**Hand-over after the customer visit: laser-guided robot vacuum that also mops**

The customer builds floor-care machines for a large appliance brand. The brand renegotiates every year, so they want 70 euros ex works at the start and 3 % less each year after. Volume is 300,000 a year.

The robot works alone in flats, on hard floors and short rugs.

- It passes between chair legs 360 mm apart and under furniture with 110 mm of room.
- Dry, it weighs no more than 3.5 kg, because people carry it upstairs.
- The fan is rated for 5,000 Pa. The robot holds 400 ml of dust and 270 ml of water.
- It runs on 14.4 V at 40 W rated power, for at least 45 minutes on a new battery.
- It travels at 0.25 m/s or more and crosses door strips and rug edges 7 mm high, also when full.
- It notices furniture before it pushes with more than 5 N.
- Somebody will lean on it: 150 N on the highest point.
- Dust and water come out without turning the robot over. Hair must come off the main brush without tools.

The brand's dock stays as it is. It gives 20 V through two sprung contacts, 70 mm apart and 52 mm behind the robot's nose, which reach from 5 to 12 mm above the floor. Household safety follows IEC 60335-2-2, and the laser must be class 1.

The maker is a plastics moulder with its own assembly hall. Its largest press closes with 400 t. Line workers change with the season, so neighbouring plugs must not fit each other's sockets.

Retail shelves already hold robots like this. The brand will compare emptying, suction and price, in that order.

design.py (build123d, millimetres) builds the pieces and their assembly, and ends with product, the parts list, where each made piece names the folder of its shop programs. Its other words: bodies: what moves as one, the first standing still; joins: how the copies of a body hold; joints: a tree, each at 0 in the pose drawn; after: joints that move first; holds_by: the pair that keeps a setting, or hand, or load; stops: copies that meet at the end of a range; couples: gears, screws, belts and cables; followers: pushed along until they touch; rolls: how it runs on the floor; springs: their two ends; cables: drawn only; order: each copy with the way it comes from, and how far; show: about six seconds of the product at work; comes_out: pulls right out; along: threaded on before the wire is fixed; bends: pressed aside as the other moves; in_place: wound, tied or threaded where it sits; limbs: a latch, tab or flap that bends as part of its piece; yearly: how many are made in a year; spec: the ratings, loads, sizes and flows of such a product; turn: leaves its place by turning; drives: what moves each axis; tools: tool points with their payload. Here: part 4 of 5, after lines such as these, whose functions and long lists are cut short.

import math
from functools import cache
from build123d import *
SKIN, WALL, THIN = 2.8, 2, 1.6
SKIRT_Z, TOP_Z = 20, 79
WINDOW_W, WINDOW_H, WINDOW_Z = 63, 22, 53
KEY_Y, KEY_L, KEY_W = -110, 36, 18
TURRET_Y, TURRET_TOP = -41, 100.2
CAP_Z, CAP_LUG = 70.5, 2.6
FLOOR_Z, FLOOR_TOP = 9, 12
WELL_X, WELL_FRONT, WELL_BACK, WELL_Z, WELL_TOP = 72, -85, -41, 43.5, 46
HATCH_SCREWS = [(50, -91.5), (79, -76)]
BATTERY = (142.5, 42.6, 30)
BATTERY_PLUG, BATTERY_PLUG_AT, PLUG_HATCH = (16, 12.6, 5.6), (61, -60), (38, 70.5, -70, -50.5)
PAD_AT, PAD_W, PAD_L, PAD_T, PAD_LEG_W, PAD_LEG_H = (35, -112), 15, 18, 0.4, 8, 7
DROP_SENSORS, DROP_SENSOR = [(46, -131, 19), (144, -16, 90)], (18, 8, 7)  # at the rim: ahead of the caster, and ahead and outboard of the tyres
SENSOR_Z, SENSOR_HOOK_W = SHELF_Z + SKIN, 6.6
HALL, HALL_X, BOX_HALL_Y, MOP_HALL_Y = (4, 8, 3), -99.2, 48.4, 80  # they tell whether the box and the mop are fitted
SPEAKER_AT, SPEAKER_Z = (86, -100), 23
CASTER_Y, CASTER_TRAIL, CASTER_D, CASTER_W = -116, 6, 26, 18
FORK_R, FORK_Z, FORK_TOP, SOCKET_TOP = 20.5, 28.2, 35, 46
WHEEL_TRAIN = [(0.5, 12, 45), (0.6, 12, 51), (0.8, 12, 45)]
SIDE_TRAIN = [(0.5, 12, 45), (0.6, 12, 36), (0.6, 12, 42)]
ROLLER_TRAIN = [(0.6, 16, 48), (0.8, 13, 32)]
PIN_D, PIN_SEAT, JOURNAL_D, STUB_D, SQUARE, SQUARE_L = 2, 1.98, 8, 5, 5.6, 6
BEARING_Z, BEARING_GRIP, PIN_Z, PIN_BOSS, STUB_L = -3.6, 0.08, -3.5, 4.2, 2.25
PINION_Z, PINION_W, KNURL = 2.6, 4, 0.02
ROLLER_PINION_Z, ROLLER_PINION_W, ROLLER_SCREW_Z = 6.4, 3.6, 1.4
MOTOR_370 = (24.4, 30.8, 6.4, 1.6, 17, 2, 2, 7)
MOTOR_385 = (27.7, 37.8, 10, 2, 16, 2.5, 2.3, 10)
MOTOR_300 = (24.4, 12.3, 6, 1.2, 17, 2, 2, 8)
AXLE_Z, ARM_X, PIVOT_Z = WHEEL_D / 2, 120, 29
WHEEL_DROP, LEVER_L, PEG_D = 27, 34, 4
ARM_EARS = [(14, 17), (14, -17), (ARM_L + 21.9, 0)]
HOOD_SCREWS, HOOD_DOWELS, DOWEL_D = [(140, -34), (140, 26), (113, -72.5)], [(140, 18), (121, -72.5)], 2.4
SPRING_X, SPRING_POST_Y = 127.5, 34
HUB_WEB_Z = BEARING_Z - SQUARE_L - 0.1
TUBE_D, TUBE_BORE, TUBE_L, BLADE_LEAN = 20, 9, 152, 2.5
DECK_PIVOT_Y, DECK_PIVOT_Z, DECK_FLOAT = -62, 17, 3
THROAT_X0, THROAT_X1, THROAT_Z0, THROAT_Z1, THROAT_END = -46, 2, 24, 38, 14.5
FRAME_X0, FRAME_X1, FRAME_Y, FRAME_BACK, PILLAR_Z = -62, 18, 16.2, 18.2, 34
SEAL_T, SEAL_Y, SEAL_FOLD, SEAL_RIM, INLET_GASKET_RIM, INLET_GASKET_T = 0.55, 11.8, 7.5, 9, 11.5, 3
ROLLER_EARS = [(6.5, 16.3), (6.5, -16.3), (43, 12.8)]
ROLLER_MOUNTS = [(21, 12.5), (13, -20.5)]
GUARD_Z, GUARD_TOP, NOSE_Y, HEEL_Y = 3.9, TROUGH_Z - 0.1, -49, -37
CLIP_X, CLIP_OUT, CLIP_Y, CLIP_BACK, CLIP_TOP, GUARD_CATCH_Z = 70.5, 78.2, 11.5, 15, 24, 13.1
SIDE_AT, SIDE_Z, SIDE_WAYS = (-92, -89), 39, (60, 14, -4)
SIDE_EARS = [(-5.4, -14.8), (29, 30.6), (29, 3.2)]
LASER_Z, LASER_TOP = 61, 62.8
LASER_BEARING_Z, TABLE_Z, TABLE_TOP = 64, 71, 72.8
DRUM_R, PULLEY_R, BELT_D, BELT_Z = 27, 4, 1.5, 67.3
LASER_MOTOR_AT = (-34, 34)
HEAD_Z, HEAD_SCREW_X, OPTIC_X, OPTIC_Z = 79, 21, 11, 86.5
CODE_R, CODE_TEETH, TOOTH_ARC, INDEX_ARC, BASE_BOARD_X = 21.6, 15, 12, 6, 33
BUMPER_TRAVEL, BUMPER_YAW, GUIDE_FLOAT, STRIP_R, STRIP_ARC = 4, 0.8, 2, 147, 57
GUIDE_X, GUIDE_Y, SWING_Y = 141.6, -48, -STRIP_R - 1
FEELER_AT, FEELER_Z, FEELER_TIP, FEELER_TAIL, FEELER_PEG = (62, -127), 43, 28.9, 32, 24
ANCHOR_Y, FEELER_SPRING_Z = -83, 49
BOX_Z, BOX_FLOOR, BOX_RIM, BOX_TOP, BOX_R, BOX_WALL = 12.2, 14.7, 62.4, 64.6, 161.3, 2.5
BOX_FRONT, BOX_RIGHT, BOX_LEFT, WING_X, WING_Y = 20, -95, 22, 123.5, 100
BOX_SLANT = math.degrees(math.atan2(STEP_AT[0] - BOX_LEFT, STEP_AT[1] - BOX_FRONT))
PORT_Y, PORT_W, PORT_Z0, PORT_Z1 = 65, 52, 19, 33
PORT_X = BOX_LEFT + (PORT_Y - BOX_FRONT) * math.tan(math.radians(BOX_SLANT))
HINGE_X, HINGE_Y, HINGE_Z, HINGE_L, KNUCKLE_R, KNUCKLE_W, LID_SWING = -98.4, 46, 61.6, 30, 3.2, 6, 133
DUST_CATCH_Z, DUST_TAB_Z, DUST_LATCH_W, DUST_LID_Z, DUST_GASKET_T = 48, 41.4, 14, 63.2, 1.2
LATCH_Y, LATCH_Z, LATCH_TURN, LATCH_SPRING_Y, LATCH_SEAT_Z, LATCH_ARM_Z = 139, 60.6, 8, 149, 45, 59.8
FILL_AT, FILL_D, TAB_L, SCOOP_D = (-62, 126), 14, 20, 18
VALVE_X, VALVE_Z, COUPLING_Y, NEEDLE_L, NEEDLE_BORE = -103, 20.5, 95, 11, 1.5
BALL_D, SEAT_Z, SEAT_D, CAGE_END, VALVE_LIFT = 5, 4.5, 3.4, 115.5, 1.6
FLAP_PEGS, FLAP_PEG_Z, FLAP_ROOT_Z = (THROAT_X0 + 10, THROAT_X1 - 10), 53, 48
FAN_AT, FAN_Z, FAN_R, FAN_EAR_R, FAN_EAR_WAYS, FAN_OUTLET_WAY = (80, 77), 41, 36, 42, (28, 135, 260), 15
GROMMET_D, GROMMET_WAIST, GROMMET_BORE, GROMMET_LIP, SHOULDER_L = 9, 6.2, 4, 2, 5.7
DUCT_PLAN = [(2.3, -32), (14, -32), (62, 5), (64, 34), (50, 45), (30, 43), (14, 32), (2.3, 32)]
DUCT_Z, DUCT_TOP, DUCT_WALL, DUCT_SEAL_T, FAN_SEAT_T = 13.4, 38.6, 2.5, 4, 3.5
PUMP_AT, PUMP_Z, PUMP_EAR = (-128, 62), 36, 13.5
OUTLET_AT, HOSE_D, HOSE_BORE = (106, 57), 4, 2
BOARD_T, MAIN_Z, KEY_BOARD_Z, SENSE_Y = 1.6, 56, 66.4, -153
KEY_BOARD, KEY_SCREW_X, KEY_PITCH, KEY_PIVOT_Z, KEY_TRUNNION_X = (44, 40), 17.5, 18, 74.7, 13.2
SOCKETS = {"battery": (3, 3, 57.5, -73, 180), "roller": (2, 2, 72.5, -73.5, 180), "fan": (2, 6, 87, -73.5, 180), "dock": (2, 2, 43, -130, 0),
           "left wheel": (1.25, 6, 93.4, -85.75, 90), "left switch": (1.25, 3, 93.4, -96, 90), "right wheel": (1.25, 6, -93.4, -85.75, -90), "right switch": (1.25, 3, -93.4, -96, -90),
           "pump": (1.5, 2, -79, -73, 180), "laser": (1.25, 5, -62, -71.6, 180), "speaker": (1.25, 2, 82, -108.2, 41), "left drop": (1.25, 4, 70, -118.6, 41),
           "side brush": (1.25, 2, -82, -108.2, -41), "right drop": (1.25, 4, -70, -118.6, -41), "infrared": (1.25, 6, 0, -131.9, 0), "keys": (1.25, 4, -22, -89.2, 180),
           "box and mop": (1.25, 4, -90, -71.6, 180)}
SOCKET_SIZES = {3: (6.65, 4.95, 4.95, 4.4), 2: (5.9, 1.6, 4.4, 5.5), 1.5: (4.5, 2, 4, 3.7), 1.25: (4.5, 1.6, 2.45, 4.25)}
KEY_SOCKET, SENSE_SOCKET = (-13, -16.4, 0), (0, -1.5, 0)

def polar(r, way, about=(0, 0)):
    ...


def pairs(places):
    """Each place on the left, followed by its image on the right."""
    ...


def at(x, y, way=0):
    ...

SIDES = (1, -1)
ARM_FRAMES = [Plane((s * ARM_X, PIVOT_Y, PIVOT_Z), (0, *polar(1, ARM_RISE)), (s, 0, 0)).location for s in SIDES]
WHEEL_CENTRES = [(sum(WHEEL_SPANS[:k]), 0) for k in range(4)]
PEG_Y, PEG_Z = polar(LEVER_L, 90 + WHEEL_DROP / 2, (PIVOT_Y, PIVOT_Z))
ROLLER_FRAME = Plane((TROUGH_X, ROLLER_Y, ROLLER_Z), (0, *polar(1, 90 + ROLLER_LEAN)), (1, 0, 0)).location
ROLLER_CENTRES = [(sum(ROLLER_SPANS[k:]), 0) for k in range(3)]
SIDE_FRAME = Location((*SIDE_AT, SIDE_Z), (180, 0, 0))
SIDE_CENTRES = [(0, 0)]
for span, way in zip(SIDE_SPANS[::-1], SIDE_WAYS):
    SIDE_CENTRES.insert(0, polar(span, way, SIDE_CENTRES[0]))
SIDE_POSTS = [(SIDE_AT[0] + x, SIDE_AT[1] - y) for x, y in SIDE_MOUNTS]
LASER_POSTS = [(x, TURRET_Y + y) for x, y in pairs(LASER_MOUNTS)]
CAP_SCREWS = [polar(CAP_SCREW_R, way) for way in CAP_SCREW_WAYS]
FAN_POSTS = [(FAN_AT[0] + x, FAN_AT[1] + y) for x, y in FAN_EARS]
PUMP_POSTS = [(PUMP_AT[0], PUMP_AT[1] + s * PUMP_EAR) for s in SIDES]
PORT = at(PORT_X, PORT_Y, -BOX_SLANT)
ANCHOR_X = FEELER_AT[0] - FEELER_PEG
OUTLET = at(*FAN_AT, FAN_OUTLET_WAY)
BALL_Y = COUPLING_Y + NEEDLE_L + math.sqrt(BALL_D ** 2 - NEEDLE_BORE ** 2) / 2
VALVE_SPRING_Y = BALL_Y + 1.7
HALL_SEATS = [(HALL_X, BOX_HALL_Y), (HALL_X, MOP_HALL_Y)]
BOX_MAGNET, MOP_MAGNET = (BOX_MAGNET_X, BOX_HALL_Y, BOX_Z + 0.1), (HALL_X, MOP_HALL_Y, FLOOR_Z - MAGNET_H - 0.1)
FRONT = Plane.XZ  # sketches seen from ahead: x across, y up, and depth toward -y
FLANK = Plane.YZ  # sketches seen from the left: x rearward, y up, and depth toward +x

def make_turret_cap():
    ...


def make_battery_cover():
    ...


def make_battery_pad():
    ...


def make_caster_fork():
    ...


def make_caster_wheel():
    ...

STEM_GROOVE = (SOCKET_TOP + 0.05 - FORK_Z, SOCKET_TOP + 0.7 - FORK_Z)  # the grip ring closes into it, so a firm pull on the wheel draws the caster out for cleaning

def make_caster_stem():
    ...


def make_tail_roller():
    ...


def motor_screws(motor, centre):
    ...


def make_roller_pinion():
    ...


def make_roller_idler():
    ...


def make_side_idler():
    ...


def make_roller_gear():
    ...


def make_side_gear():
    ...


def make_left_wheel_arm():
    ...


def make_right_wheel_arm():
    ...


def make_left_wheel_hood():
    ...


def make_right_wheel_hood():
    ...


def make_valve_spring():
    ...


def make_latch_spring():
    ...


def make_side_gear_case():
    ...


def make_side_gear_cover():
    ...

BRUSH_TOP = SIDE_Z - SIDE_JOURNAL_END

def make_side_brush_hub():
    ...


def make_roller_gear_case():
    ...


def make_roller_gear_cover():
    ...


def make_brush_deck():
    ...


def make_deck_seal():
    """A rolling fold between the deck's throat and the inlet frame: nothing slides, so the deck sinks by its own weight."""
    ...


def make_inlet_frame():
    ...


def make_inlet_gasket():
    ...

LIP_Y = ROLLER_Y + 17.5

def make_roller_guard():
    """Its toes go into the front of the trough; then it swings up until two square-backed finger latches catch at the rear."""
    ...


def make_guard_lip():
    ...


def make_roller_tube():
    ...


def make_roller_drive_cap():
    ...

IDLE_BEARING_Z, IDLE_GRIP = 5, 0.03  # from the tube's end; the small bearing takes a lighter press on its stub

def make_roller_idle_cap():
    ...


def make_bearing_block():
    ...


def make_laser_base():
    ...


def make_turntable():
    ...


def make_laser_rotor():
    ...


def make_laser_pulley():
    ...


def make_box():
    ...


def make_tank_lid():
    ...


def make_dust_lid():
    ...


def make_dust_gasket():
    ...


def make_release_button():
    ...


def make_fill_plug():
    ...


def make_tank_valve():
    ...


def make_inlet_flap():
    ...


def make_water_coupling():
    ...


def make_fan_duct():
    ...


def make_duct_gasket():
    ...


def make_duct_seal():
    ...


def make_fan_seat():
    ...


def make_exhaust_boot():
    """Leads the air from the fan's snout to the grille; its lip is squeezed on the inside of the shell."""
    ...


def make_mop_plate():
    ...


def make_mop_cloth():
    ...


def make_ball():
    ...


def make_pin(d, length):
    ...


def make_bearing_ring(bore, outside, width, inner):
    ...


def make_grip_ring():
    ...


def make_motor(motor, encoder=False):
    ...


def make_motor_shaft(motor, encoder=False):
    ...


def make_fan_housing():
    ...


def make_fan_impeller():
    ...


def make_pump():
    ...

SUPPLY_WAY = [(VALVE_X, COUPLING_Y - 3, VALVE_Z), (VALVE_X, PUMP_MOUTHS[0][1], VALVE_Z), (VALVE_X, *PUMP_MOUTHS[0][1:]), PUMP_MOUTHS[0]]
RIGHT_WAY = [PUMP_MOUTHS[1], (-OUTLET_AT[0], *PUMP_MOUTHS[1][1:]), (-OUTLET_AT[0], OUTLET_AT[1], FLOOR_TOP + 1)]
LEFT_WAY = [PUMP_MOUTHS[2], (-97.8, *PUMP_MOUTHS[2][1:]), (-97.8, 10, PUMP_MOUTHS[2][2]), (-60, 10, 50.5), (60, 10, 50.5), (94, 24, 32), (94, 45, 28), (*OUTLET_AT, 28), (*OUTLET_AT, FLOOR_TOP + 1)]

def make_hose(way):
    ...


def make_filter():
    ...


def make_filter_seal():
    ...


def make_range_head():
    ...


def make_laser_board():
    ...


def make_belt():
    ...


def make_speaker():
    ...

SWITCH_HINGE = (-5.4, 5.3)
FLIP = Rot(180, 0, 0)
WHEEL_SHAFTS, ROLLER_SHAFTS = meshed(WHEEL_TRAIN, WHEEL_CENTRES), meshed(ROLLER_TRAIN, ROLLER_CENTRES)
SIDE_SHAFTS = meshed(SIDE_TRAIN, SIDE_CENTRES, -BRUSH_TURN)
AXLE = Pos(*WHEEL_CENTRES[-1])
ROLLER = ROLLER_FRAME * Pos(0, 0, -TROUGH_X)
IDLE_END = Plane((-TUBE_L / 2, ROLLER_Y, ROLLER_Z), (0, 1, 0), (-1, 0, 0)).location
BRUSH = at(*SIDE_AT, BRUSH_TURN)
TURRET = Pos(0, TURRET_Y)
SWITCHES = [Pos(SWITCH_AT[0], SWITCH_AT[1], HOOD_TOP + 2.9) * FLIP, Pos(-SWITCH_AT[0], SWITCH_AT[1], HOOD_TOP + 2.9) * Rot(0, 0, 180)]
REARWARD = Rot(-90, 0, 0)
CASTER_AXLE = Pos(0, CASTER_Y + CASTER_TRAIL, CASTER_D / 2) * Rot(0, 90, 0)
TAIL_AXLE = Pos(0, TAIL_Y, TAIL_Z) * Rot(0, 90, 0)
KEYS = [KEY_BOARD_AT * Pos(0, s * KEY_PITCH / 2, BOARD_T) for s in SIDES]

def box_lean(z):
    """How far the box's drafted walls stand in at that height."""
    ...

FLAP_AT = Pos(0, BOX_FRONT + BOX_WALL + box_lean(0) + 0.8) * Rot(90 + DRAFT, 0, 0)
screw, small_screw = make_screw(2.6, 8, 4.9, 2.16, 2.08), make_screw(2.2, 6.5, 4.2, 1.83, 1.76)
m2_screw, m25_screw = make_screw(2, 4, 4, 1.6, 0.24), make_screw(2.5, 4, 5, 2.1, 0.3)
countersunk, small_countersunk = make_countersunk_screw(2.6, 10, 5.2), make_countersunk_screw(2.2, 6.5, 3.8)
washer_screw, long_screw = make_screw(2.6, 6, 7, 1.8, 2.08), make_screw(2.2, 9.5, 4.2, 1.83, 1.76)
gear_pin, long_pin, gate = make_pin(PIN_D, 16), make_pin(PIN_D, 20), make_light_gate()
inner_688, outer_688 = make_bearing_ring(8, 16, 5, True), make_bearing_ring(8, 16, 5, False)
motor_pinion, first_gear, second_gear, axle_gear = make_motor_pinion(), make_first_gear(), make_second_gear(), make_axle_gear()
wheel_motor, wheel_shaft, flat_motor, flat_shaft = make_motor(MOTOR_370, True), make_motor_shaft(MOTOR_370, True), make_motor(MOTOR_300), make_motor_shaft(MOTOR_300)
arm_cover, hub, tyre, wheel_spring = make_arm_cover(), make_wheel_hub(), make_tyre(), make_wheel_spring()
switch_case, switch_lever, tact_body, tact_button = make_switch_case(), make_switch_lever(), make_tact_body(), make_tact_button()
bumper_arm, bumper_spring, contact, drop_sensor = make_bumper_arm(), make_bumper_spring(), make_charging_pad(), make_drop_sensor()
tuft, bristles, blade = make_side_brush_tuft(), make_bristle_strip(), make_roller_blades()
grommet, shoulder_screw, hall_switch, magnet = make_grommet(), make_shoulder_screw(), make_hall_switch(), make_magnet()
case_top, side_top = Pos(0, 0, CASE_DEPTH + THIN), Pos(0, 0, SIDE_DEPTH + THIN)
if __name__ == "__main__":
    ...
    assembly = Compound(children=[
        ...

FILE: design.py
        Pos(0, (WELL_FRONT + WELL_BACK) / 2, WELL_Z - 2) * make_battery_pad(),  # Battery pad-1
        Location() * make_battery_cover(),  # Battery cover-1
        *[Pos(x, y, FLOOR_Z) * FLIP * countersunk for x, y in pairs(HATCH_SCREWS)],  # Battery cover screw
        *[Pos(x, y, FLOOR_Z - PAD_T) * contact for x, y in pairs([PAD_AT])],  # Charging pad
        *[Pos(0, 0, SENSOR_Z) * at(*place) * drop_sensor for place in pairs(DROP_SENSORS)],  # Drop sensor
        *[Pos(x, y, FLOOR_TOP) * hall_switch for x, y in HALL_SEATS],  # Hall switch
        *[Pos(*place) * magnet for place in (BOX_MAGNET, MOP_MAGNET)],  # Magnet
        Pos(*SPEAKER_AT, SPEAKER_Z) * make_speaker(),  # Speaker-1
        Pos(0, CASTER_Y) * make_caster_fork(),  # Caster fork-1
        Pos(0, CASTER_Y, FORK_Z) * make_caster_stem(),  # Caster stem-1
        Pos(0, CASTER_Y, FORK_Z + STEM_GROOVE[0] + 0.02) * make_grip_ring(),  # Caster clip-1
        CASTER_AXLE * make_caster_wheel(),  # Caster wheel-1
        CASTER_AXLE * Pos(0, 0, -12) * make_pin(3, 24),  # Caster axle-1
        TAIL_AXLE * make_tail_roller(),  # Tail roller-1
        TAIL_AXLE * Pos(0, 0, -8) * make_pin(3, 16),  # Tail axle-1
        ARM_FRAMES[0] * make_left_wheel_arm(),  # Left wheel arm-1
        ARM_FRAMES[1] * make_right_wheel_arm(),  # Right wheel arm-1
        *[arm * arm_cover for arm in ARM_FRAMES],  # Arm cover
        *[arm * case_top * Pos(*ear) * small_screw for arm in ARM_FRAMES for ear in ARM_EARS],  # Arm cover screw
        *[arm * wheel_motor for arm in ARM_FRAMES],  # Wheel motor
        *[arm * wheel_shaft for arm in ARM_FRAMES],  # Wheel motor shaft
        *[arm * Pos(x, y, THIN) * m2_screw for arm in ARM_FRAMES for x, y in motor_screws(MOTOR_370, (0, 0))],  # Wheel motor screw
        *[arm * WHEEL_SHAFTS[0] * Pos(0, 0, PINION_Z) * motor_pinion for arm in ARM_FRAMES],  # Motor pinion
        *[arm * WHEEL_SHAFTS[1] * first_gear for arm in ARM_FRAMES],  # First gear
        *[arm * WHEEL_SHAFTS[2] * second_gear for arm in ARM_FRAMES],  # Second gear
        *[arm * WHEEL_SHAFTS[3] * axle_gear for arm in ARM_FRAMES],  # Axle gear
        *[arm * Pos(*centre, PIN_Z) * gear_pin for arm in ARM_FRAMES for centre in WHEEL_CENTRES[1:3]],  # Gear pin
        *[arm * AXLE * Pos(0, 0, BEARING_Z) * inner_688 for arm in ARM_FRAMES],  # Output bearing inner
        *[arm * AXLE * Pos(0, 0, BEARING_Z) * outer_688 for arm in ARM_FRAMES],  # Output bearing outer
        *[arm * AXLE * hub for arm in ARM_FRAMES],  # Wheel hub
        *[arm * AXLE * tyre for arm in ARM_FRAMES],  # Tyre
        *[arm * AXLE * Pos(0, 0, HUB_WEB_Z - WALL) * FLIP * screw for arm in ARM_FRAMES],  # Hub screw
        Location() * make_left_wheel_hood(),  # Left wheel hood-1
        Location() * make_right_wheel_hood(),  # Right wheel hood-1
        *[Pos(s * x, y, PIVOT_Z + WALL) * screw for s in SIDES for x, y in HOOD_SCREWS],  # Hood screw
        *[Pos(s * SPRING_X, PEG_Y + PEG_D / 2, PEG_Z) * REARWARD * wheel_spring for s in SIDES],  # Wheel spring
        *[place * switch_case for place in SWITCHES],  # Drop switch
        *[place * switch_lever for place in SWITCHES],  # Drop switch lever
        SIDE_FRAME * make_side_gear_case(),  # Side gear case-1
        SIDE_FRAME * make_side_gear_cover(),  # Side gear cover-1
        *[SIDE_FRAME * side_top * Pos(*ear) * small_screw for ear in SIDE_EARS],  # Side cover screw
        SIDE_FRAME * Pos(*SIDE_CENTRES[0]) * flat_motor,  # Side brush motor-1
        SIDE_FRAME * Pos(*SIDE_CENTRES[0]) * flat_shaft,  # Side brush motor shaft-1
        *[SIDE_FRAME * Pos(x, y, THIN) * m2_screw for x, y in motor_screws(MOTOR_300, SIDE_CENTRES[0])],  # Side motor screw
        SIDE_FRAME * SIDE_SHAFTS[0] * Pos(0, 0, PINION_Z) * motor_pinion,  # Motor pinion-3
        SIDE_FRAME * SIDE_SHAFTS[1] * first_gear,  # First gear-3
        SIDE_FRAME * SIDE_SHAFTS[2] * make_side_idler(),  # Side idler-1
        SIDE_FRAME * SIDE_SHAFTS[3] * make_side_gear(),  # Side gear-1
        *[SIDE_FRAME * Pos(*centre, PIN_Z) * long_pin for centre in SIDE_CENTRES[1:3]],  # Side gear pin
        *[Pos(x, y, SIDE_Z) * screw for x, y in SIDE_POSTS],  # Side drive screw
        BRUSH * make_side_brush_hub(),  # Side brush hub-1
        *[BRUSH * Rot(0, 0, way) * tuft for way in (0, 180)],  # Side brush tuft
        Pos(*SIDE_AT, BRUSH_TOP - SQUARE_L - WALL) * FLIP * screw,  # Side brush screw-1
        Location() * make_brush_deck(),  # Brush deck-1
        Location() * make_inlet_frame(),  # Inlet frame-1
        Location() * make_deck_seal(),  # Deck seal-1
        Pos(0, FRAME_BACK + INLET_GASKET_T) * FRONT.location * make_inlet_gasket(),  # Inlet gasket-1
        Location() * make_roller_guard(),  # Roller guard-1
        Pos(0, LIP_Y) * Rot(90, 0, 0) * make_guard_lip(),  # Guard lip-1
        ROLLER_FRAME * make_roller_gear_case(),  # Roller gear case-1
        ROLLER_FRAME * make_roller_gear_cover(),  # Roller gear cover-1
        *[ROLLER_FRAME * case_top * Pos(*ear) * small_screw for ear in ROLLER_EARS],  # Roller cover screw
        *[ROLLER_FRAME * Pos(x, y, THIN) * screw for x, y in ROLLER_MOUNTS],  # Roller case screw
        ROLLER_FRAME * Pos(*ROLLER_CENTRES[0]) * make_motor(MOTOR_385),  # Roller motor-1
        ROLLER_FRAME * Pos(*ROLLER_CENTRES[0]) * make_motor_shaft(MOTOR_385),  # Roller motor shaft-1
        *[ROLLER_FRAME * Pos(x, y, ROLLER_SCREW_Z) * m25_screw for x, y in motor_screws(MOTOR_385, ROLLER_CENTRES[0])],  # Roller motor screw
        ROLLER_FRAME * ROLLER_SHAFTS[0] * Pos(0, 0, ROLLER_PINION_Z) * make_roller_pinion(),  # Roller pinion-1
        ROLLER_FRAME * ROLLER_SHAFTS[1] * make_roller_idler(),  # Roller idler-1
        ROLLER_FRAME * ROLLER_SHAFTS[2] * make_roller_gear(),  # Roller gear-1
        ROLLER_FRAME * Pos(*ROLLER_CENTRES[1], PIN_Z) * gear_pin,  # Gear pin-5
        ROLLER_FRAME * Pos(0, 0, BEARING_Z) * inner_688,  # Output bearing inner-3
        ROLLER_FRAME * Pos(0, 0, BEARING_Z) * outer_688,  # Output bearing outer-3
        ROLLER * make_roller_tube(),  # Roller tube-1
        *[ROLLER * Rot(0, 0, way) * blade for way in (0, 180)],  # Roller blades
        *[ROLLER * Rot(0, 0, way) * bristles for way in (90, 270)],  # Bristle strip
        ROLLER * Pos(0, 0, TUBE_L / 2) * make_roller_drive_cap(),  # Roller drive cap-1
        ROLLER * FLIP * Pos(0, 0, TUBE_L / 2) * make_roller_idle_cap(),  # Roller idle cap-1
        IDLE_END * Pos(0, 0, IDLE_BEARING_Z) * make_bearing_ring(4, 9, 4, True),  # Idle bearing inner-1
        IDLE_END * Pos(0, 0, IDLE_BEARING_Z) * make_bearing_ring(4, 9, 4, False),  # Idle bearing outer-1
        IDLE_END * make_bearing_block(),  # Bearing block-1
        TURRET * make_laser_base(),  # Laser base-1
        *[Pos(x, y, LASER_TOP) * screw for x, y in LASER_POSTS],  # Laser base screw
        TURRET * Pos(0, 0, LASER_Z) * make_laser_board(),  # Laser board-1
        TURRET * Pos(CODE_R, 0, LASER_Z) * gate,  # Angle gate-1
        *[TURRET * Pos(s * BASE_BOARD_X, 0, LASER_Z - 1.2) * FLIP * small_screw for s in SIDES],  # Laser board screw
        TURRET * Pos(*LASER_MOTOR_AT, LASER_Z) * flat_motor,  # Laser motor-1
        TURRET * Pos(*LASER_MOTOR_AT, LASER_Z) * flat_shaft,  # Laser motor shaft-1
        *[TURRET * Pos(x, y, LASER_TOP) * m2_screw for x, y in motor_screws(MOTOR_300, LASER_MOTOR_AT)],  # Laser motor screw
        TURRET * Pos(*LASER_MOTOR_AT, BELT_Z) * make_laser_pulley(),  # Laser pulley-1
        TURRET * Pos(0, 0, BELT_Z) * make_belt(),  # Laser belt-1
        TURRET * Pos(0, 0, LASER_BEARING_Z) * make_bearing_ring(20, 32, 7, True),  # Laser bearing inner-1
        TURRET * Pos(0, 0, LASER_BEARING_Z) * make_bearing_ring(20, 32, 7, False),  # Laser bearing outer-1
        TURRET * make_turntable(),  # Turntable-1
        TURRET * Pos(0, 0, HEAD_Z) * make_range_head(),  # Range head-1
        TURRET * make_laser_rotor(),  # Laser rotor-1
        *[TURRET * Pos(s * HEAD_SCREW_X, 0, HEAD_Z + 2.6) * long_screw for s in SIDES],  # Rotor screw
        TURRET * make_turret_cap(),  # Turret cap-1
        *[TURRET * Pos(x, y, CAP_Z + CAP_LUG) * screw for x, y in CAP_SCREWS],  # Cap screw
        PORT * Pos(0, 0, FLOOR_TOP) * make_duct_gasket(),  # Duct gasket-1
        PORT * make_fan_duct(),  # Fan duct-1
        PORT * Pos(DUCT_PLAN[0][0] + 0.15 - DUCT_SEAL_T, 0) * FLANK.location * make_duct_seal(),  # Duct seal-1
        Pos(*FAN_AT, (DUCT_TOP + FAN_Z - FAN_SEAT_T) / 2) * make_fan_seat(),  # Fan seat-1
        Pos(*FAN_AT, FAN_Z) * make_fan_housing(),  # Fan housing-1
        Pos(*FAN_AT, FAN_Z) * make_fan_impeller(),  # Fan impeller-1
        *[Pos(x, y, FAN_Z) * grommet for x, y in FAN_POSTS],  # Fan grommet
        *[Pos(x, y, FAN_Z - GROMMET_LIP + SHOULDER_L) * shoulder_screw for x, y in FAN_POSTS],  # Fan screw
        OUTLET * make_exhaust_boot(),  # Exhaust boot-1
        Pos(*PUMP_AT, PUMP_Z) * make_pump(),  # Water pump-1
        *[Pos(x, y, PUMP_Z + WALL) * screw for x, y in PUMP_POSTS],  # Pump screw
        Pos(VALVE_X, COUPLING_Y, VALVE_Z) * make_water_coupling(),  # Water coupling-1
        Location() * make_hose(SUPPLY_WAY),  # Supply hose-1
        Location() * make_hose(RIGHT_WAY),  # Right hose-1
        Location() * make_hose(LEFT_WAY),  # Left hose-1
        Location() * make_box(),  # Box-1
        Location() * make_tank_lid(),  # Tank lid-1
        Location() * make_dust_lid(),  # Dust lid-1
        Pos(HINGE_X, HINGE_Y, HINGE_Z) * REARWARD * make_pin(3, HINGE_L),  # Hinge pin-1
        Pos(0, 0, DUST_LID_Z - DUST_GASKET_T) * make_dust_gasket(),  # Dust gasket-1
        PORT * make_filter(),  # Filter-1
        PORT * make_filter_seal(),  # Filter seal-1
        FLAP_AT * make_inlet_flap(),  # Inlet flap-1
        Pos(VALVE_X, WING_Y + box_lean(VALVE_Z), VALVE_Z) * REARWARD * make_tank_valve(),  # Tank valve-1
        Pos(VALVE_X, BALL_Y, VALVE_Z) * make_ball(),  # Valve ball-1
        Pos(VALVE_X, VALVE_SPRING_Y, VALVE_Z) * REARWARD * make_valve_spring(),  # Valve spring-1
        Pos(*FILL_AT, BOX_TOP) * make_fill_plug(),  # Fill plug-1
        Location() * make_release_button(),  # Release button-1
        Pos(0, LATCH_SPRING_Y, LATCH_SEAT_Z) * make_latch_spring(),  # Latch spring-1
        Location() * make_mop_plate(),  # Mop plate-1
        Location() * make_mop_cloth(),  # Mop cloth-1
    ])


# ==== The product

WHITE, GREY, BLACK, ORANGE = "#eceef0 plastic", "#b4b8c0 plastic", "black plastic", "#e8401c plastic"
X, Y, Z, BACK_X, BACK_Y, DOWN = [1, 0, 0], [0, 1, 0], [0, 0, 1], [-1, 0, 0], [0, -1, 0], [0, 0, -1]


def copies(name, last, first=1):
    return [f"{name}-{k}" for k in range(first, last + 1)]


def ones(*names, k=1):
    return [f"{name}-{k}" for name in names]


def made(material, finish, *names, **more):
    return {name: {"folder": name.lower().replace(" ", "_"), "material": material, "finish": finish, **more} for name in names}


def bought(what, *names, **more):
    return {name: {"bought": what, **more} for name in names}


def motor_unit(name, what, motor, grams):
    threads = [{"male": False, "d": motor[5], "pitch": 0.4 if motor[5] == 2 else 0.45, "from": [x, y, 0], "to": [x, y, -3]} for x, y in motor_screws(motor, (0, 0))]
    return bought(what, name, material="steel", finish="zinc steel", grams=grams, threads=threads) | bought(what, f"{name} shaft", material="steel", finish="steel", grams=round(0.0062 * motor[6] ** 2 * (motor[1] + motor[7]), 1))


def forming_thread(d, length, head=0):
    return [{"male": True, "d": d, "pitch": -round(0.45 * d, 2), "from": [0, 0, -head], "to": [0, 0, -length]}]


def spot(place):
    return list(place.position)


def hinge(name, on, place, axis, travel=None, **more):
    return {"name": name, "type": "hinge", "on": on, "moves": name, "at": list(place), "axis": axis, **({"range": travel} if travel else {}), **more}


def put(names, way, travel=40):
    return {"put": names if isinstance(names, list) else [names], "from": way, "travel": travel}


def group(name, first, *steps):
    return {"group": name, "steps": [{"put": [first]}, *steps]}


def gearing(train, joints, gears):
    """Couples from the driven output back to the motor; joints and gears are listed from the motor outward."""
    return [{"follows": joints[k], "drive": joints[k + 1], "ratio": -large / small, "between": [gears[k], gears[k + 1]]} for k, (_, small, large) in reversed(list(enumerate(train)))]


def ratio(train):
    return math.prod(large / small for _, small, large in train)


def drive(joint, motor, gain, efficiency, rated, peak, rpm, k=1):
    """Ratings at the joint, from the motor's own in N m and rpm."""
    return {"joint": joint, "by": [f"{motor}-{k}", f"{motor} shaft-{k}"], "rated": round(rated * gain * efficiency, 4), "peak": round(peak * gain * efficiency, 4), "speed": round(6 * rpm / gain)}


def wheel_module(side, k):
    """Bodies, joints, joins and order of assembly of the left (k = 1) or right (k = 2) wheel."""
    s, frame, arm, hood = SIDES[k - 1], ARM_FRAMES[k - 1], f"{side.title()} wheel arm-1", f"{side.title()} wheel hood-1"
    out, inward = [s, 0, 0], [-s, 0, 0]
    shafts = [f"{side} {name}" for name in ("motor", "first gear", "second gear", "wheel")]
    gears = ones("Motor pinion", "First gear", "Second gear", "Axle gear", k=k)
    motor, shaft, cover, inner, outer, hub, tyre, hub_screw, spring, switch, lever = ones(
        "Wheel motor", "Wheel motor shaft", "Arm cover", "Output bearing inner", "Output bearing outer", "Wheel hub", "Tyre", "Hub screw", "Wheel spring", "Drop switch", "Drop switch lever", k=k)
    pins, motor_bolts, cover_screws = copies("Gear pin", 2 * k, 2 * k - 1), copies("Wheel motor screw", 2 * k, 2 * k - 1), copies("Arm cover screw", 3 * k, 3 * k - 2)
    return {
        "bodies": {f"{side} arm": [arm, cover, motor, outer, *pins, *motor_bolts, *cover_screws], shafts[0]: [shaft, gears[0]], shafts[1]: [gears[1]], shafts[2]: [gears[2]],
                   shafts[3]: [gears[3], inner, hub, tyre, hub_screw], f"{side} drop switch": [lever]},
        "joints": [hinge(f"{side} arm", "frame", spot(frame), BACK_X, [0, WHEEL_DROP], lifted=True),
                   *[hinge(name, f"{side} arm", spot(frame * Pos(*centre)), X) for name, centre in zip(shafts, WHEEL_CENTRES)],
                   hinge(f"{side} drop switch", "frame", spot(SWITCHES[k - 1] * Pos(*SWITCH_HINGE)), [0, 0, s], [0, 10.5])],
        "joins": [[gears[0], shaft, "press"], [outer, arm, "press"], [inner, gears[3], "press"], [tyre, hub, "overmould"], [switch, hood, "press"], *[[pin, arm, "press"] for pin in pins]],
        "stops": [{"joint": f"{side} arm", "at": end, "between": [arm, hood]} for end in (0, WHEEL_DROP)],
        "couples": gearing(WHEEL_TRAIN, shafts, gears),
        "followers": [{"joint": f"{side} drop switch", "between": [lever, arm], "toward": -1}],
        "springs": [{"copy": spring, "from": [f"{side} arm", [s * SPRING_X, PEG_Y + PEG_D / 2, PEG_Z]], "to": ["frame", [s * SPRING_X, SPRING_POST_Y, PEG_Z]]}],
        "drives": [drive(shafts[3], "Wheel motor", ratio(WHEEL_TRAIN), 0.73, 0.0025, 0.012, 4900, k)],
        "order": [group(f"{side} wheel", hub, {"put": [tyre], "in_place": "poured"}),  # the tyre is injected round the hub
                  group(f"{side} module", arm, put([inner, outer], out), put([motor, shaft], inward, 50), put(motor_bolts, out), put(gears[0], out), put(pins, out), put(gears[3], out), put(gears[1], out),
                        put(gears[2], out), put(cover, out), put(cover_screws, out), put(f"@{side} wheel", inward, 60), put(hub_screw, inward)),
                  put(f"@{side} module", Z, 90), put(hood, Z, 70), put(copies("Hood screw", 3 * k, 3 * k - 2), Z, 60), put([switch, lever], Z), put(spring, Z)]}


def bumper_feeler(side, k):
    s, body = SIDES[k - 1], f"{side} feeler"
    return {"bodies": {body: [f"Bumper arm-{k}"]},
            "joints": [hinge(body, "frame", (s * FEELER_AT[0], FEELER_AT[1], FEELER_Z + 1.5), [0, 0, s], [0, 9.2])],
            "followers": [{"joint": body, "between": [f"Bumper arm-{k}", "Bumper-1"], "toward": -1}],
            "springs": [{"copy": f"Bumper spring-{k}", "from": [body, [s * ANCHOR_X, FEELER_AT[1] + 1.5, FEELER_SPRING_Z]], "to": ["frame", [s * ANCHOR_X, ANCHOR_Y - 1.5, FEELER_SPRING_Z]]}]}


MODULES = [wheel_module("left", 1), wheel_module("right", 2), bumper_feeler("left", 1), bumper_feeler("right", 2)]


def gathered(key):
    return [entry for module in MODULES for entry in module.get(key, [])]


def mouth(name):
    """The point at which a lead leaves its plug on the main board."""
    pitch, _, x, y, way = SOCKETS[name]
    return (*polar(SOCKET_SIZES[pitch][2] + 2, way - 90, (x, y)), MAIN_Z - 3 if name == "battery" else MAIN_Z + BOARD_T + 2.4)


def lead(d, colour, *points):
    """A lead through points on the frame; a body's name among them puts those that follow on that body."""
    body, way = "frame", []
    for point in points:
        if isinstance(point, str):
            body = point
        else:
            way.append((body, Vector(point)))
    heading = lambda k: sum(((way[j + 1][1] - way[j][1]).normalized() for j in (k - 1, k) if 0 <= j < len(way) - 1), Vector()).normalized()
    return {"d": d, "finish": f"{colour} plastic", "through": [[body, list(point), list(heading(k))] for k, (body, point) in enumerate(way)]}


def twin(d, colour, *points, ends=None):
    """Two cores side by side along one way; ends gives each a terminal of its own."""
    cores, across = ([], []), None
    for body, point, heading in lead(d, colour, *points)["through"]:
        across = (Vector(heading).cross(across.cross(Vector(heading))) if across else Vector(heading).cross(Vector(Z))).normalized()
        for core, s in zip(cores, SIDES):
            core += [body, Vector(point) + 0.55 * s * d * across]
    return [lead(d, shade, *core, *ends[k:k + 1] if ends else ()) for k, (core, shade) in enumerate(zip(cores, (colour, "black")))]


def over_hood(s):
    """The way of the leads that pass a wheel's hood to the rear."""
    return [(s * 113, -69, 64), (s * 128, -68, 62), (s * 139, -50, 60), (s * 142, -10, 54)]


def side_leads(side, s):
    flip = lambda *points: [p if isinstance(p, str) else (s * p[0], *p[1:]) for p in points]
    return [*twin(1.3, "red", mouth(f"{side} wheel"), *flip((104, -82, 58), (104, -75, 51), (95, -71, 46), (85, -66, 46), f"{side} arm", (81, -58, 42), (86.6, -53, 38.5))),
            *twin(1, "yellow", mouth(f"{side} switch"), *flip((104, -94, 62), (105, -80, 65), (99, -55, 64), (98, -32, 62.5), (101.5, -27, 62.5)), ends=flip((109, -30.6, 60.6), (103.9, -30.6, 60.6))[::s]),
            *twin(1, "blue", mouth(f"{side} drop"), *flip((75.5, -125, 57), (71, -126.5, 52.5), (60, -132, 51.5), (53, -137.5, 47), (51.5, -135, 37), (50, -130, SENSOR_Z + DROP_SENSOR[2]))),
            *twin(1, "blue", mouth(f"{side} drop"), *flip((77, -124, 58.5), (91, -113.5, 53), (107, -98, 48), (119, -90.5, 46.5), (127, -80, 46), (136.4, -67.6, 45), (140, -54, 45), (143, -34, 43), (144, -24, 37), (144, -21, SENSOR_Z + DROP_SENSOR[2])))]


SOCKET_COPIES = [*ones("Battery socket", "Power socket six-way", "Pump socket", "Socket five-way"), *copies("Power socket two-way", 2), *copies("Socket two-way", 2), *copies("Socket three-way", 2),
                 *copies("Socket four-way", 4), *copies("Socket six-way", 3)]
SIDE_JOINTS, SIDE_GEARS = ["side motor", "side first gear", "side idler", "side brush"], ["Motor pinion-3", "First gear-3", "Side idler-1", "Side gear-1"]
ROLLER_JOINTS, ROLLER_GEARS = ["roller motor", "roller idler", "roller"], ones("Roller pinion", "Roller idler", "Roller gear")
PORT_WAY = [*polar(1, -BOX_SLANT), 0]
LASER_GAIN = (DRUM_R + BELT_D / 2) / (PULLEY_R + BELT_D / 2)

product = {
    "name": "Laser-guided robot vacuum and mop",
    "yearly": 300000,
    "pieces": {
        **made("ABS", WHITE, "Lid", "Bumper", "Bumper strip", "Mop plate", "Roller guard"),
        **made("ABS V0", WHITE, "Upper shell", "Battery cover"),
        **made("PC-ABS V0", WHITE, "Chassis"),
        **made("PC-ABS", WHITE, "Turret cap"),
        **made("PC-ABS", ORANGE, "Laser rotor"),
        **made("PC-ABS", BLACK, "Laser base", "Turntable"),
        **made("ABS", GREY, "Left wheel hood", "Right wheel hood", "Brush deck", "Inlet frame", "Fan duct", "Wheel hub"),
        **made("ABS", BLACK, "Light holder"),
        **made("ABS", ORANGE, "Release button", "Roller tube", "Roller drive cap", "Roller idle cap"),
        **made("PC", GREY, "Key oval"),
        **made("PC", "#0c0a0a plastic", "Window"),
        **made("PC", "#76708c plastic", "Box", "Tank lid", "Dust lid"),
        **made("PA6-GF30", GREY, "Left wheel arm", "Right wheel arm", "Arm cover", "Side gear case", "Side gear cover", "Roller gear case", "Roller gear cover"),
        **made("acetal (POM)", "white plastic", "First gear", "Axle gear", "Side gear", "Roller gear", "Bumper arm", "Bearing block", "Water coupling", "Caster fork"),
        **made("PA6", "#e4dcc0 plastic", "Second gear", "Side idler", "Roller idler"),
        **made("PA6", BLACK, "Caster wheel", "Tail roller"),
        **made("PA6", WHITE, "Side brush hub"),
        **made("TPE", "black rubber", "Tyre"),
        **made("rubber NR", "#e8401c rubber", "Roller blades"),
        **made("rubber EPDM", "dark grey rubber", "Exhaust boot", "Guard lip"),
        **made("silicone", "grey rubber", "Deck seal", "Fill plug", "Tank valve", "Inlet flap"),
        **made("foam", "black foam", "Duct gasket", "Duct seal", "Fan seat", "Inlet gasket", "Dust gasket", "Battery pad"),
        **made("fabric", "grey fabric", "Mop cloth"),
        **made("brass C360", "brass", "Motor pinion", "Roller pinion", "Laser pulley"),
        **made("brass C260", "nickel", "Charging pad", set=True),
        **made("cold-heading steel C10C", "zinc steel", "Caster stem"),
        **made("stainless steel 304", "stainless steel", "Wheel spring", "Bumper spring", "Latch spring", "Valve spring"),
        **made("FR4", "green", "Main board", "Key board", "Infrared board"),
        **bought("TAPPING 2.6x8", "Shell screw", "Main board screw", "Hub screw", "Hood screw", "Side drive screw", "Side brush screw", "Roller case screw", "Laser base screw", "Cap screw", "Pump screw"),
        **bought("TAPPING 2.2x6.5", "Key board screw", "Infrared board screw", "Arm cover screw", "Side cover screw", "Roller cover screw", "Laser board screw"),
        **bought("TAPPING 2.2x9.5", "Rotor screw"),
        **bought("countersunk thread-forming screw 2.6 x 10", "Battery cover screw", material="steel", finish="zinc steel", grams=0.42, threads=forming_thread(2.6, 10, 1.3)),
        **bought("countersunk thread-forming screw 2.2 x 6.5", "Strip screw", material="steel", finish="zinc steel", grams=0.2, threads=forming_thread(2.2, 6.5, 0.8)),
        **bought("washer-head thread-forming screw 2.6 x 6", "Bumper arm screw", material="steel", finish="zinc steel", grams=0.6, threads=forming_thread(2.6, 6)),
        **bought("thread-forming shoulder screw 2.6 x 13, shoulder 3.9 x 5.7", "Fan screw", material="steel", finish="zinc steel", grams=1.4, threads=forming_thread(2.6, 13, SHOULDER_L)),
        **bought("anti-vibration grommet 9 x 6, bore 4", "Fan grommet", material="rubber EPDM", finish="black rubber", grams=0.3),
        **bought("MAGNET 6x3", "Magnet"),
        **bought("omnipolar Hall switch 3.3 V 0.01 W with push-pull output, potted, on a lead", "Hall switch", material="PBT", finish=BLACK, grams=0.3),
        **bought("ISO7045 M2x4", "Wheel motor screw", "Side motor screw", "Laser motor screw"),  # with a locking patch
        **bought("ISO7045 M2.5x4", "Roller motor screw"),  # with a locking patch
        **bought("BALL 5", "Valve ball", material="stainless steel 316"),
        **bought("ISO2338 2x16", "Gear pin"), **bought("ISO2338 2x20", "Side gear pin"),
        **bought("hinge pin 3 x 30, one end knurled", "Hinge pin", material="stainless steel 303", finish="stainless steel", grams=1.7),
        **bought("grip ring for a 4 mm caster stem, spring wire 0.45", "Caster clip", material="stainless steel 301", finish="stainless steel", flexible=True),
        **bought("axle pin 3 x 24, one end knurled", "Caster axle", material="stainless steel 303", finish="stainless steel", grams=1.3),
        **bought("axle pin 3 x 16, one end knurled", "Tail axle", material="stainless steel 303", finish="stainless steel", grams=0.9),
        **bought("BEARING 688", "Output bearing inner", "Output bearing outer"),
        **bought("BEARING 684", "Idle bearing inner", "Idle bearing outer"),
        **bought("BEARING 6804", "Laser bearing inner", "Laser bearing outer"),
        **motor_unit("Wheel motor", "brushed DC motor 370, 14.4 V 1.3 W, 6000 rpm, with magnetic disc encoder", MOTOR_370, 56),
        **motor_unit("Roller motor", "brushed DC motor 385, 14.4 V 8 W, 10500 rpm", MOTOR_385, 74),
        **motor_unit("Side brush motor", "brushed DC motor 300, 14.4 V 0.5 W, 7200 rpm", MOTOR_300, 21),
        **motor_unit("Laser motor", "brushed DC motor 300, 5 V 0.2 W, 2500 rpm", MOTOR_300, 21),
        **bought("brushless fan motor 14.4 V 26 W, 30000 rpm, with impeller and volute for 5000 Pa, driver and two ball bearings", "Fan housing", material="PBT-GF30", finish="white plastic", grams=135),
        **bought("brushless fan motor 14.4 V 26 W, 30000 rpm, with impeller and volute for 5000 Pa, driver and two ball bearings", "Fan impeller", material="PBT-GF30", finish=BLACK, grams=25),
        **bought("diaphragm water pump 5 V 0.6 W, two outlets", "Water pump", material="PP", finish=BLACK, grams=22),
        **bought("silicone hose 4 x 2", "Supply hose", "Right hose", "Left hose", material="silicone", finish="clear", tube=HOSE_D, flexible=True),
        **bought("lithium-ion battery pack 14.4 V 2600 mAh 8 A, four 18650 cells with protection, thermistor and three-way socket", "Battery", material="PVC", finish="blue plastic", grams=234),
        **bought("pleated HEPA filter 64 x 47 x 12 with mesh, pull tab and edge seal", "Filter", material="PP", finish="white plastic", grams=14),
        **bought("pleated HEPA filter 64 x 47 x 12 with mesh, pull tab and edge seal", "Filter seal", material="foam", finish="black foam", grams=0.3),
        **bought("laser triangulation range head 5 V 0.5 W, class 1, powered by induction, optical data link", "Range head", material="PC", finish=BLACK, grams=32),
        **bought("base module of the laser range head 5 V 1 W, with coil driver and optical receiver", "Laser board", material="FR4", finish="green", grams=12),
        **bought("slotted light gate 3 mm", "Bumper gate", "Angle gate", material="PC", finish=BLACK, grams=0.3),
        **bought("round drive belt 1.5 mm, endless, 200 long", "Laser belt", material="rubber NBR", finish="black rubber", grams=0.5, flexible=True),
        **bought("infrared drop sensor 3.3 V 0.05 W", "Drop sensor", material="PC", finish=BLACK, grams=2),
        **bought("mylar voice loudspeaker, 28 across, 8 ohm 1 W", "Speaker", material="zinc steel", finish="zinc steel", grams=5.5),
        **bought("lever microswitch for wheel drop, 30 V 0.1 A, solder tags", "Drop switch", material="pbt", finish=BLACK, grams=0.5),
        **bought("lever microswitch for wheel drop, 30 V 0.1 A, solder tags", "Drop switch lever", material="stainless steel 301", finish="stainless steel", grams=0.1),
        **bought("tactile switch 6 x 6 x 5, surface mount, 1.6 N", "Key switch", material="pa6", finish=BLACK, grams=0.25),
        **bought("tactile switch 6 x 6 x 5, surface mount, 1.6 N", "Key switch button", material="pom", finish="grey plastic", grams=0.03),
        **{name: {"bought": f"JST {series} header with plug, {pins}-way", "material": "PA6", "finish": "#efe8d2 plastic", "grams": 0.15 * pins} for name, series, pins in (
            ("Power socket two-way", "PH", 2), ("Power socket six-way", "PH", 6), ("Pump socket", "ZH", 2), ("Socket two-way", "GH", 2), ("Socket three-way", "GH", 3), ("Socket four-way", "GH", 4),
            ("Socket five-way", "GH", 5), ("Socket six-way", "GH", 6), ("Key socket", "GH", 4), ("Infrared socket", "GH", 6))},
        **bought("Molex Micro-Fit header with plug, 3-way, 8.5 A", "Battery socket", material="PA6", finish=BLACK, grams=1.6),
        **bought("nylon bristle tuft 62 long", "Side brush tuft", material="PA6", finish=BLACK, grams=0.4, flexible=True),
        **bought("nylon strip brush 151 x 12.6, with a T-shaped back", "Bristle strip", material="PA6", finish=BLACK, grams=2.5),
    },

    "bodies": {
        "frame": ["Chassis-1"],
        **{name: members for module in MODULES for name, members in module["bodies"].items()},
        "caster": ones("Caster fork", "Caster stem", "Caster clip", "Caster axle"),
        "caster wheel": ["Caster wheel-1"], "tail roller": ["Tail roller-1"],
        "bumper": [*ones("Bumper", "Window", "Light holder", "Infrared board", "Infrared socket", "Bumper strip"), *copies("Infrared board screw", 2), *copies("Strip screw", 6)],
        "keys": ["Key oval-1"], "home key": ["Key switch button-1"], "power key": ["Key switch button-2"],
        "side motor": ["Side brush motor shaft-1", SIDE_GEARS[0]], "side first gear": [SIDE_GEARS[1]], "side idler": [SIDE_GEARS[2]],
        "side brush": [*ones("Side gear", "Side brush hub", "Side brush screw"), *copies("Side brush tuft", 2)],
        "deck": [*ones("Brush deck", "Roller guard", "Guard lip", "Roller gear case", "Roller gear cover", "Roller motor", "Idle bearing outer", "Bearing block"), "Gear pin-5", "Output bearing outer-3",
                 *copies("Roller cover screw", 3), *copies("Roller case screw", 2), *copies("Roller motor screw", 2)],
        "roller motor": ones("Roller motor shaft", "Roller pinion"), "roller idler": ["Roller idler-1"],
        "roller": [*ones("Roller gear", "Roller tube", "Roller drive cap", "Roller idle cap", "Idle bearing inner"), "Output bearing inner-3", *copies("Roller blades", 2), *copies("Bristle strip", 2)],
        "laser motor": ones("Laser motor shaft", "Laser pulley"),
        "laser": [*ones("Turntable", "Laser bearing outer", "Range head", "Laser rotor"), *copies("Rotor screw", 2)],
        "fan": ["Fan impeller-1"],
        "box": ones("Box", "Tank lid", "Hinge pin", "Magnet", "Filter", "Filter seal", "Inlet flap", "Tank valve", "Fill plug", "Latch spring", "Valve spring"),
        "dust lid": ones("Dust lid", "Dust gasket"),
        "valve": ["Valve ball-1"],
        "release": ["Release button-1"],
    },
    "joins": [
        *gathered("joins"),
        ["Lid-1", "Upper shell-1", "snap"], ["Window-1", "Bumper-1", "weld"], ["Battery pad-1", "Chassis-1", "glue"], ["Speaker-1", "Chassis-1", "glue"],
        *[[pad_copy, "Chassis-1", "stake"] for pad_copy in copies("Charging pad", 2)], *[[sensor, "Chassis-1", "snap"] for sensor in copies("Drop sensor", 4)],
        *[[part, "Main board-1", "solder"] for part in SOCKET_COPIES + copies("Bumper gate", 2)], *[[part, "Key board-1", "solder"] for part in ["Key socket-1", *copies("Key switch", 2)]],
        ["Infrared socket-1", "Infrared board-1", "solder"], ["Angle gate-1", "Laser board-1", "solder"],
        ["Caster stem-1", "Caster fork-1", "press"], ["Caster axle-1", "Caster fork-1", "press"], ["Caster clip-1", "Caster stem-1", "snap"], ["Tail axle-1", "Chassis-1", "press"],
        ["Motor pinion-3", "Side brush motor shaft-1", "press"], *[[pin, "Side gear case-1", "press"] for pin in copies("Side gear pin", 2)], *[[tuft_copy, "Side brush hub-1", "weld"] for tuft_copy in copies("Side brush tuft", 2)],
        ["Inlet gasket-1", "Inlet frame-1", "glue"], ["Roller guard-1", "Brush deck-1", "snap"], ["Guard lip-1", "Roller guard-1", "snap"], ["Gear pin-5", "Roller gear case-1", "press"],
        ["Output bearing outer-3", "Roller gear case-1", "press"], ["Output bearing inner-3", "Roller gear-1", "press"], ["Roller pinion-1", "Roller motor shaft-1", "press"],
        ["Roller drive cap-1", "Roller tube-1", "glue"], ["Roller idle cap-1", "Roller tube-1", "glue"],
        ["Idle bearing inner-1", "Roller idle cap-1", "press"], ["Idle bearing outer-1", "Bearing block-1", "press"],
        ["Laser pulley-1", "Laser motor shaft-1", "press"], ["Laser bearing inner-1", "Laser base-1", "press"], ["Laser bearing outer-1", "Turntable-1", "press"],
        ["Duct gasket-1", "Chassis-1", "glue"], ["Duct seal-1", "Fan duct-1", "glue"], ["Water coupling-1", "Chassis-1", "press"],
        ["Supply hose-1", "Water coupling-1", "press"], *[[hose, "Water pump-1", "press"] for hose in ones("Supply hose", "Right hose", "Left hose")], ["Right hose-1", "Chassis-1", "press"], ["Left hose-1", "Chassis-1", "press"],
        ["Tank lid-1", "Box-1", "weld"], ["Hinge pin-1", "Box-1", "press"], ["Dust gasket-1", "Dust lid-1", "glue"], ["Inlet flap-1", "Box-1", "press"], ["Tank valve-1", "Box-1", "press"], ["Fill plug-1", "Tank lid-1", "press"],
        ["Exhaust boot-1", "Fan housing-1", "press"], *[[grommet_copy, "Fan housing-1", "snap"] for grommet_copy in copies("Fan grommet", 3)],
        ["Magnet-1", "Box-1", "glue"], ["Magnet-2", "Mop plate-1", "glue"], *[[switch, "Chassis-1", "glue"] for switch in copies("Hall switch", 2)],
        ["Mop plate-1", "Chassis-1", "snap"], ["Mop cloth-1", "Mop plate-1", "glue"],  # hook-and-loop tape
    ],
    "joints": [
        *gathered("joints"),
        hinge("caster", "frame", (0, CASTER_Y, FORK_TOP + 5), Z), hinge("caster wheel", "caster", spot(CASTER_AXLE), X), hinge("tail roller", "frame", spot(TAIL_AXLE), X),
        # A touch from ahead slides the bumper back. One on a flank swings it about its peg, which draws the far side forward to its stop and moves only the near arm out of its gate.
        {"name": "bumper", "type": "turn-slide", "on": "frame", "moves": "bumper", "at": [0, SWING_Y, SKIRT_Z + 1.4], "axis": Y, "about": Z,
         "range": {"slide": [0, BUMPER_TRAVEL], "turn": [-BUMPER_YAW, BUMPER_YAW]}, "after": {"bumper.slide": BUMPER_TRAVEL / 2}},
        hinge("keys", "frame", (0, KEY_Y, KEY_PIVOT_Z), X, [-2.9, 2.9]),
        *[{"name": name, "type": "slide", "on": "frame", "moves": name, "at": spot(place * Pos(0, 0, 5)), "axis": DOWN, "range": [0, 0.25]} for name, place in zip(("home key", "power key"), KEYS)],
        *[hinge(name, "frame", spot(SIDE_FRAME * Pos(*centre, 8)), Z) for name, centre in zip(SIDE_JOINTS, SIDE_CENTRES)],
        hinge("deck", "frame", (0, DECK_PIVOT_Y, DECK_PIVOT_Z), X, [-DECK_FLOAT, DECK_FLOAT], lifted=True, holds_by="load"),
        *[hinge(name, "deck", spot(ROLLER_FRAME * Pos(*centre)), X) for name, centre in zip(ROLLER_JOINTS, ROLLER_CENTRES)],
        hinge("laser", "frame", (0, TURRET_Y, BELT_Z), Z), hinge("laser motor", "frame", spot(TURRET * Pos(*LASER_MOTOR_AT, BELT_Z)), Z),
        hinge("fan", "frame", (*FAN_AT, FAN_Z + 20), Z),
        {"name": "box", "type": "slide", "on": "frame", "moves": "box", "at": [0, WING_Y, 38], "axis": Y, "range": [0, 150], "comes_out": True, "after": {"release": LATCH_TURN}},
        {"name": "valve", "type": "slide", "on": "box", "moves": "valve", "at": [VALVE_X, BALL_Y, VALVE_Z], "axis": BACK_Y, "range": [0, VALVE_LIFT]},
        hinge("dust lid", "box", (HINGE_X, HINGE_Y + HINGE_L / 2, HINGE_Z), BACK_Y, [0, LID_SWING], after={"release": LATCH_TURN, "box": 150, "dust latch": 4.5}, holds_by=["Dust lid-1", "Box-1"]),
        hinge("release", "box", (0, LATCH_Y, LATCH_Z), BACK_X, [0, LATCH_TURN]),
    ],
    "stops": [
        *gathered("stops"),
        *[{"joint": "bumper.slide", "at": end, "between": ["Bumper-1", "Upper shell-1"]} for end in (0, BUMPER_TRAVEL)],
        {"joint": "deck", "at": DECK_FLOAT, "between": ["Brush deck-1", "Chassis-1"]}, {"joint": "deck", "at": -DECK_FLOAT, "between": ["Brush deck-1", "Battery cover-1"]},
        {"joint": "release", "at": 0, "between": ["Release button-1", "Tank lid-1"]}, {"joint": "release", "at": LATCH_TURN, "between": ["Release button-1", "Box-1"]},
        {"joint": "dust lid", "at": LID_SWING, "between": ["Dust lid-1", "Box-1"]},
        {"joint": "box", "at": 0, "between": ["Box-1", "Chassis-1"]}, {"joint": "valve", "at": VALVE_LIFT, "between": ["Valve ball-1", "Tank valve-1"]},
    ],
    "couples": [*gathered("couples"), *gearing(SIDE_TRAIN, SIDE_JOINTS, SIDE_GEARS), *gearing(ROLLER_TRAIN, ROLLER_JOINTS, ROLLER_GEARS),
                {"follows": "laser motor", "drive": "laser", "between": ["Laser pulley-1", "Turntable-1"], "belt": "Laser belt-1"}],
    "followers": [*gathered("followers"), {"joint": "valve", "between": ["Valve ball-1", "Water coupling-1"], "toward": 1},
                  *[{"joint": name, "between": [f"Key switch button-{k}", "Key oval-1"], "toward": -1} for k, name in ((1, "home key"), (2, "power key"))]],
    "springs": [*gathered("springs"), {"copy": "Valve spring-1", "from": ["valve", [VALVE_X, VALVE_SPRING_Y, VALVE_Z]], "to": ["box", [VALVE_X, CAGE_END, VALVE_Z]]},
                {"copy": "Latch spring-1", "from": ["box", [0, LATCH_SPRING_Y, LATCH_SEAT_Z]], "to": ["release", [0, LATCH_SPRING_Y, LATCH_ARM_Z]]}],
    "limbs": [{"name": "flap", "of": "Inlet flap-1", "box": [[THROAT_X0 - 3, THROAT_Z0 - 3, -1], [THROAT_X1 + 3, FLAP_ROOT_Z, 2]], "at": spot(FLAP_AT * Pos(0, FLAP_ROOT_Z, 0.4)), "axis": X, "range": [0, 60], "holds_by": "load"},
              {"name": "dust latch", "of": "Dust lid-1", "box": [[PORT_X - 2, PORT_Y - 10, DUST_TAB_Z - 1], [PORT_X + 10, PORT_Y + 10, DUST_LID_Z - 1]], "at": spot(PORT * Pos(2.1, 0, DUST_LID_Z - 1)),
               "axis": [*polar(1, -90 - BOX_SLANT), 0], "range": [0, 4.5]},
              *[{"name": f"{side} guard latch", "of": "Roller guard-1", "box": [[s * CLIP_OUT - 2.2, CLIP_Y - 0.5, GUARD_Z - 1], [s * CLIP_OUT + 2.2, CLIP_BACK + 0.5, CLIP_TOP - WALL - 0.2]],
                 "at": [s * (CLIP_OUT - 0.9), CLIP_Y, CLIP_TOP - WALL], "axis": [0, s, 0], "range": [0, 8]} for side, s in zip(("left", "right"), SIDES)]],
    "bends": [["Deck seal-1", "Brush deck-1"]],
    "drives": [
        *gathered("drives"),
        drive("side brush", "Side brush motor", ratio(SIDE_TRAIN), 0.73, 0.0008, 0.004, 5900),
        drive("roller", "Roller motor", ratio(ROLLER_TRAIN), 0.81, 0.008, 0.025, 9000),  # peak at the 2 A that its driver allows
        drive("laser", "Laser motor", LASER_GAIN, 0.9, 0.0006, 0.003, 1930),
        {"joint": "fan", "by": ["Fan housing-1", "Fan impeller-1"], "rated": 0.007, "peak": 0.012, "speed": 180000},
    ],
    "rolls": {"along": BACK_Y, "wheels": [["left wheel", "Tyre-1"], ["right wheel", "Tyre-2"], ["caster wheel", "Caster wheel-1"]]},
    "tools": [{"on": "Box-1", "at": [0, 95, 38], "payload_kg": 0.35}],  # 270 ml of water and 400 ml of dust
    # Supply rails
    #   VBAT  14.4 V (12 to 16.8), 2.8 A running and 7 A in a jam with the fan at its peak, from the 8 A pack through an 8 A fuse. The dock gives 20 V through the two pads,
    #         a fuse and a clamp; a charger chip of its own revives a flat pack, charges with 0.6 A to 16.8 V, and stops on the pack's thermistor.
    #         A shunt tells the controller the whole draw, and the controller slows the fan to keep it to 40 W.
    #   VMOT  VBAT behind the main switching transistor (9 milliohm), which the controller holds on; it lets go on the power key, a wheel-drop switch or its watchdog, and then
    #         wheels, brushes and fan stop. Pull-downs on their gates stop the pump and the laser motor with it.
    #   +5V   1 A, from a step-down converter: laser module and its motor, pump, audio amplifier. It is fed from the dock, or from the pack through a latch that the
    #         power key sets and the controller holds; switched off, the robot draws under 0.1 mA.
    #   +3V3  0.5 A, from a linear regulator: controller, mapping and radio module, inertial sensor, encoders, gates, drop sensors, Hall switches, key and infrared boards.
    # Drivers and inputs, each with its own lead and keyed socket on the main board
    #   wheel motors   two H-bridges on VMOT, 0.65 A at stall, which short the windings to brake; their encoders share the six-way leads
    #   roller motor   low-side transistor with a shunt on VMOT, chopped at 2 A; side brush the same, 0.3 A at stall
    #   fan            its own driver on VMOT, 1.8 A and 3.1 A at its peak through two 2 A contacts each way, with speed input and speed output
    #   laser, pump    low-side transistors on +5V; the laser's five-way lead also carries its supply and data
    #   wheel-drop switches, drop sensors, Hall switches, keys and both infrared receivers go to controller inputs; the bumper gates sit on the board itself
    "cables": [
        *side_leads("left", 1), *side_leads("right", -1),
        *twin(1.8, "red", mouth("battery"), (56, -59, 53.6), (46, -56, 54.5), (28, -64, 54.5), (12, -69, 53), (3, -63, 51), (8, -55, 49.5), (25, -54, 49.5), (42, -59, 49),
              (BATTERY_PLUG_AT[0] - BATTERY_PLUG[0] / 2, BATTERY_PLUG_AT[1], FLOOR_TOP + BATTERY[2] + 3.2)),  # the loop lets the pack come 70 out of its well, and there it is unplugged
        lead(1.4, "red", mouth("dock"), (43, -141, 57), (43, -141, 48), (41, -138, 39), (36, -125, 34), (35, -121, 25), (35, -119, 12.5)),
        lead(1.4, "black", mouth("dock"), (43, -141, 57), (43, -140, 48), (36, -132, 40.5), (20, -124, 39.5), (-20, -124, 39.5), (-30, -124, 35), (-35, -121, 25), (-35, -119, 12.5)),
        lead(1.6, "red", mouth("roller"), (72, -57, 60), (64, -45, 58), (52, -38, 56), "deck", (42, -32, 56), (39, -25, 60), (43.7, -21.6, 64.3)),
        lead(1.6, "black", mouth("roller"), (72, -57, 59), (64, -44, 54), (52, -37, 51), "deck", (42, -30, 49), (39, -22, 47.5), (43.7, -17.8, 46.5)),
        *twin(1.4, "red", mouth("fan"), (91, -59, 62), (101, -61, 65), *over_hood(1), (140, 16, 60), (135, 35, 63), (126, 48, 63), (107, 61.5, 64), (99.5, 66, 60.2)),
        *twin(1, "red", mouth("pump"), (-83, -59, 62), (-100, -61, 65), *over_hood(-1), (-143, 30, 44), (-143, 52, 31), (PUMP_AT[0] - 8, PUMP_AT[1], 27)),
        *twin(1.2, "red", mouth("laser"), (-64, -56, 59), (-74, -34, 58), (-72, -12, 56), (-61, -8, 54), (-54, -20, 53), (-55, -42, 53), (-48, -54, 53), (-34, -54, 54), (-25, -47.5, 56.5),
              (-18, TURRET_Y - 5, 57.8)),  # the loop lets the laser unit be plugged in above the shell
        *[core for y in (BOX_HALL_Y, MOP_HALL_Y) for core in twin(0.8, "green", mouth("box and mop"), (-90, -55, 57), (-93, -30, 48), (-96, -2, 38), (-98, 16, 36.6), (-98, 36, 36.6),
                                                                  (HALL_X + 0.4, y - 1, 30), (HALL_X, y + 1, FLOOR_TOP + HALL[2]))],
        lead(1.2, "red", (-12, TURRET_Y - 2.5, 57.8), (-13, -34, 56), (-19, -18, 48), (-25.9, -8.3, 47.3)),
        lead(1.2, "black", (-14, TURRET_Y - 2.5, 57.8), (-17, -34, 55), (-28, -26, 49), (-39, -17, 46.8), (-42, -8.3, 47.3)),
        lead(1.2, "red", mouth("side brush"), (-88.5, -115.5, 57), (-85, -115, 52), (-75, -108, 52.5), (-64, -105.5, 53)),
        lead(1.2, "black", mouth("side brush"), (-88.5, -115.5, 57), (-85, -116, 52), (-72, -114, 53), (-55, -112, 53.6), (-47.7, -106.8, 53)),
        *twin(1, "red", mouth("speaker"), (89, -116, 56.5), (89, -115, 47), (88, -111, 34), (87, -108.5, SPEAKER_Z + 2.7)),
        *twin(1, "white", mouth("infrared"), (3, -140.5, 57), (12, -141, 52), (19, -141, 46.5), (14, -142, 41.5), (6, -142, 41), "bumper", (1.5, -146, 42.6), (0, SENSE_Y + 3.7, WINDOW_Z + SENSE_SOCKET[1] - 4.45)),
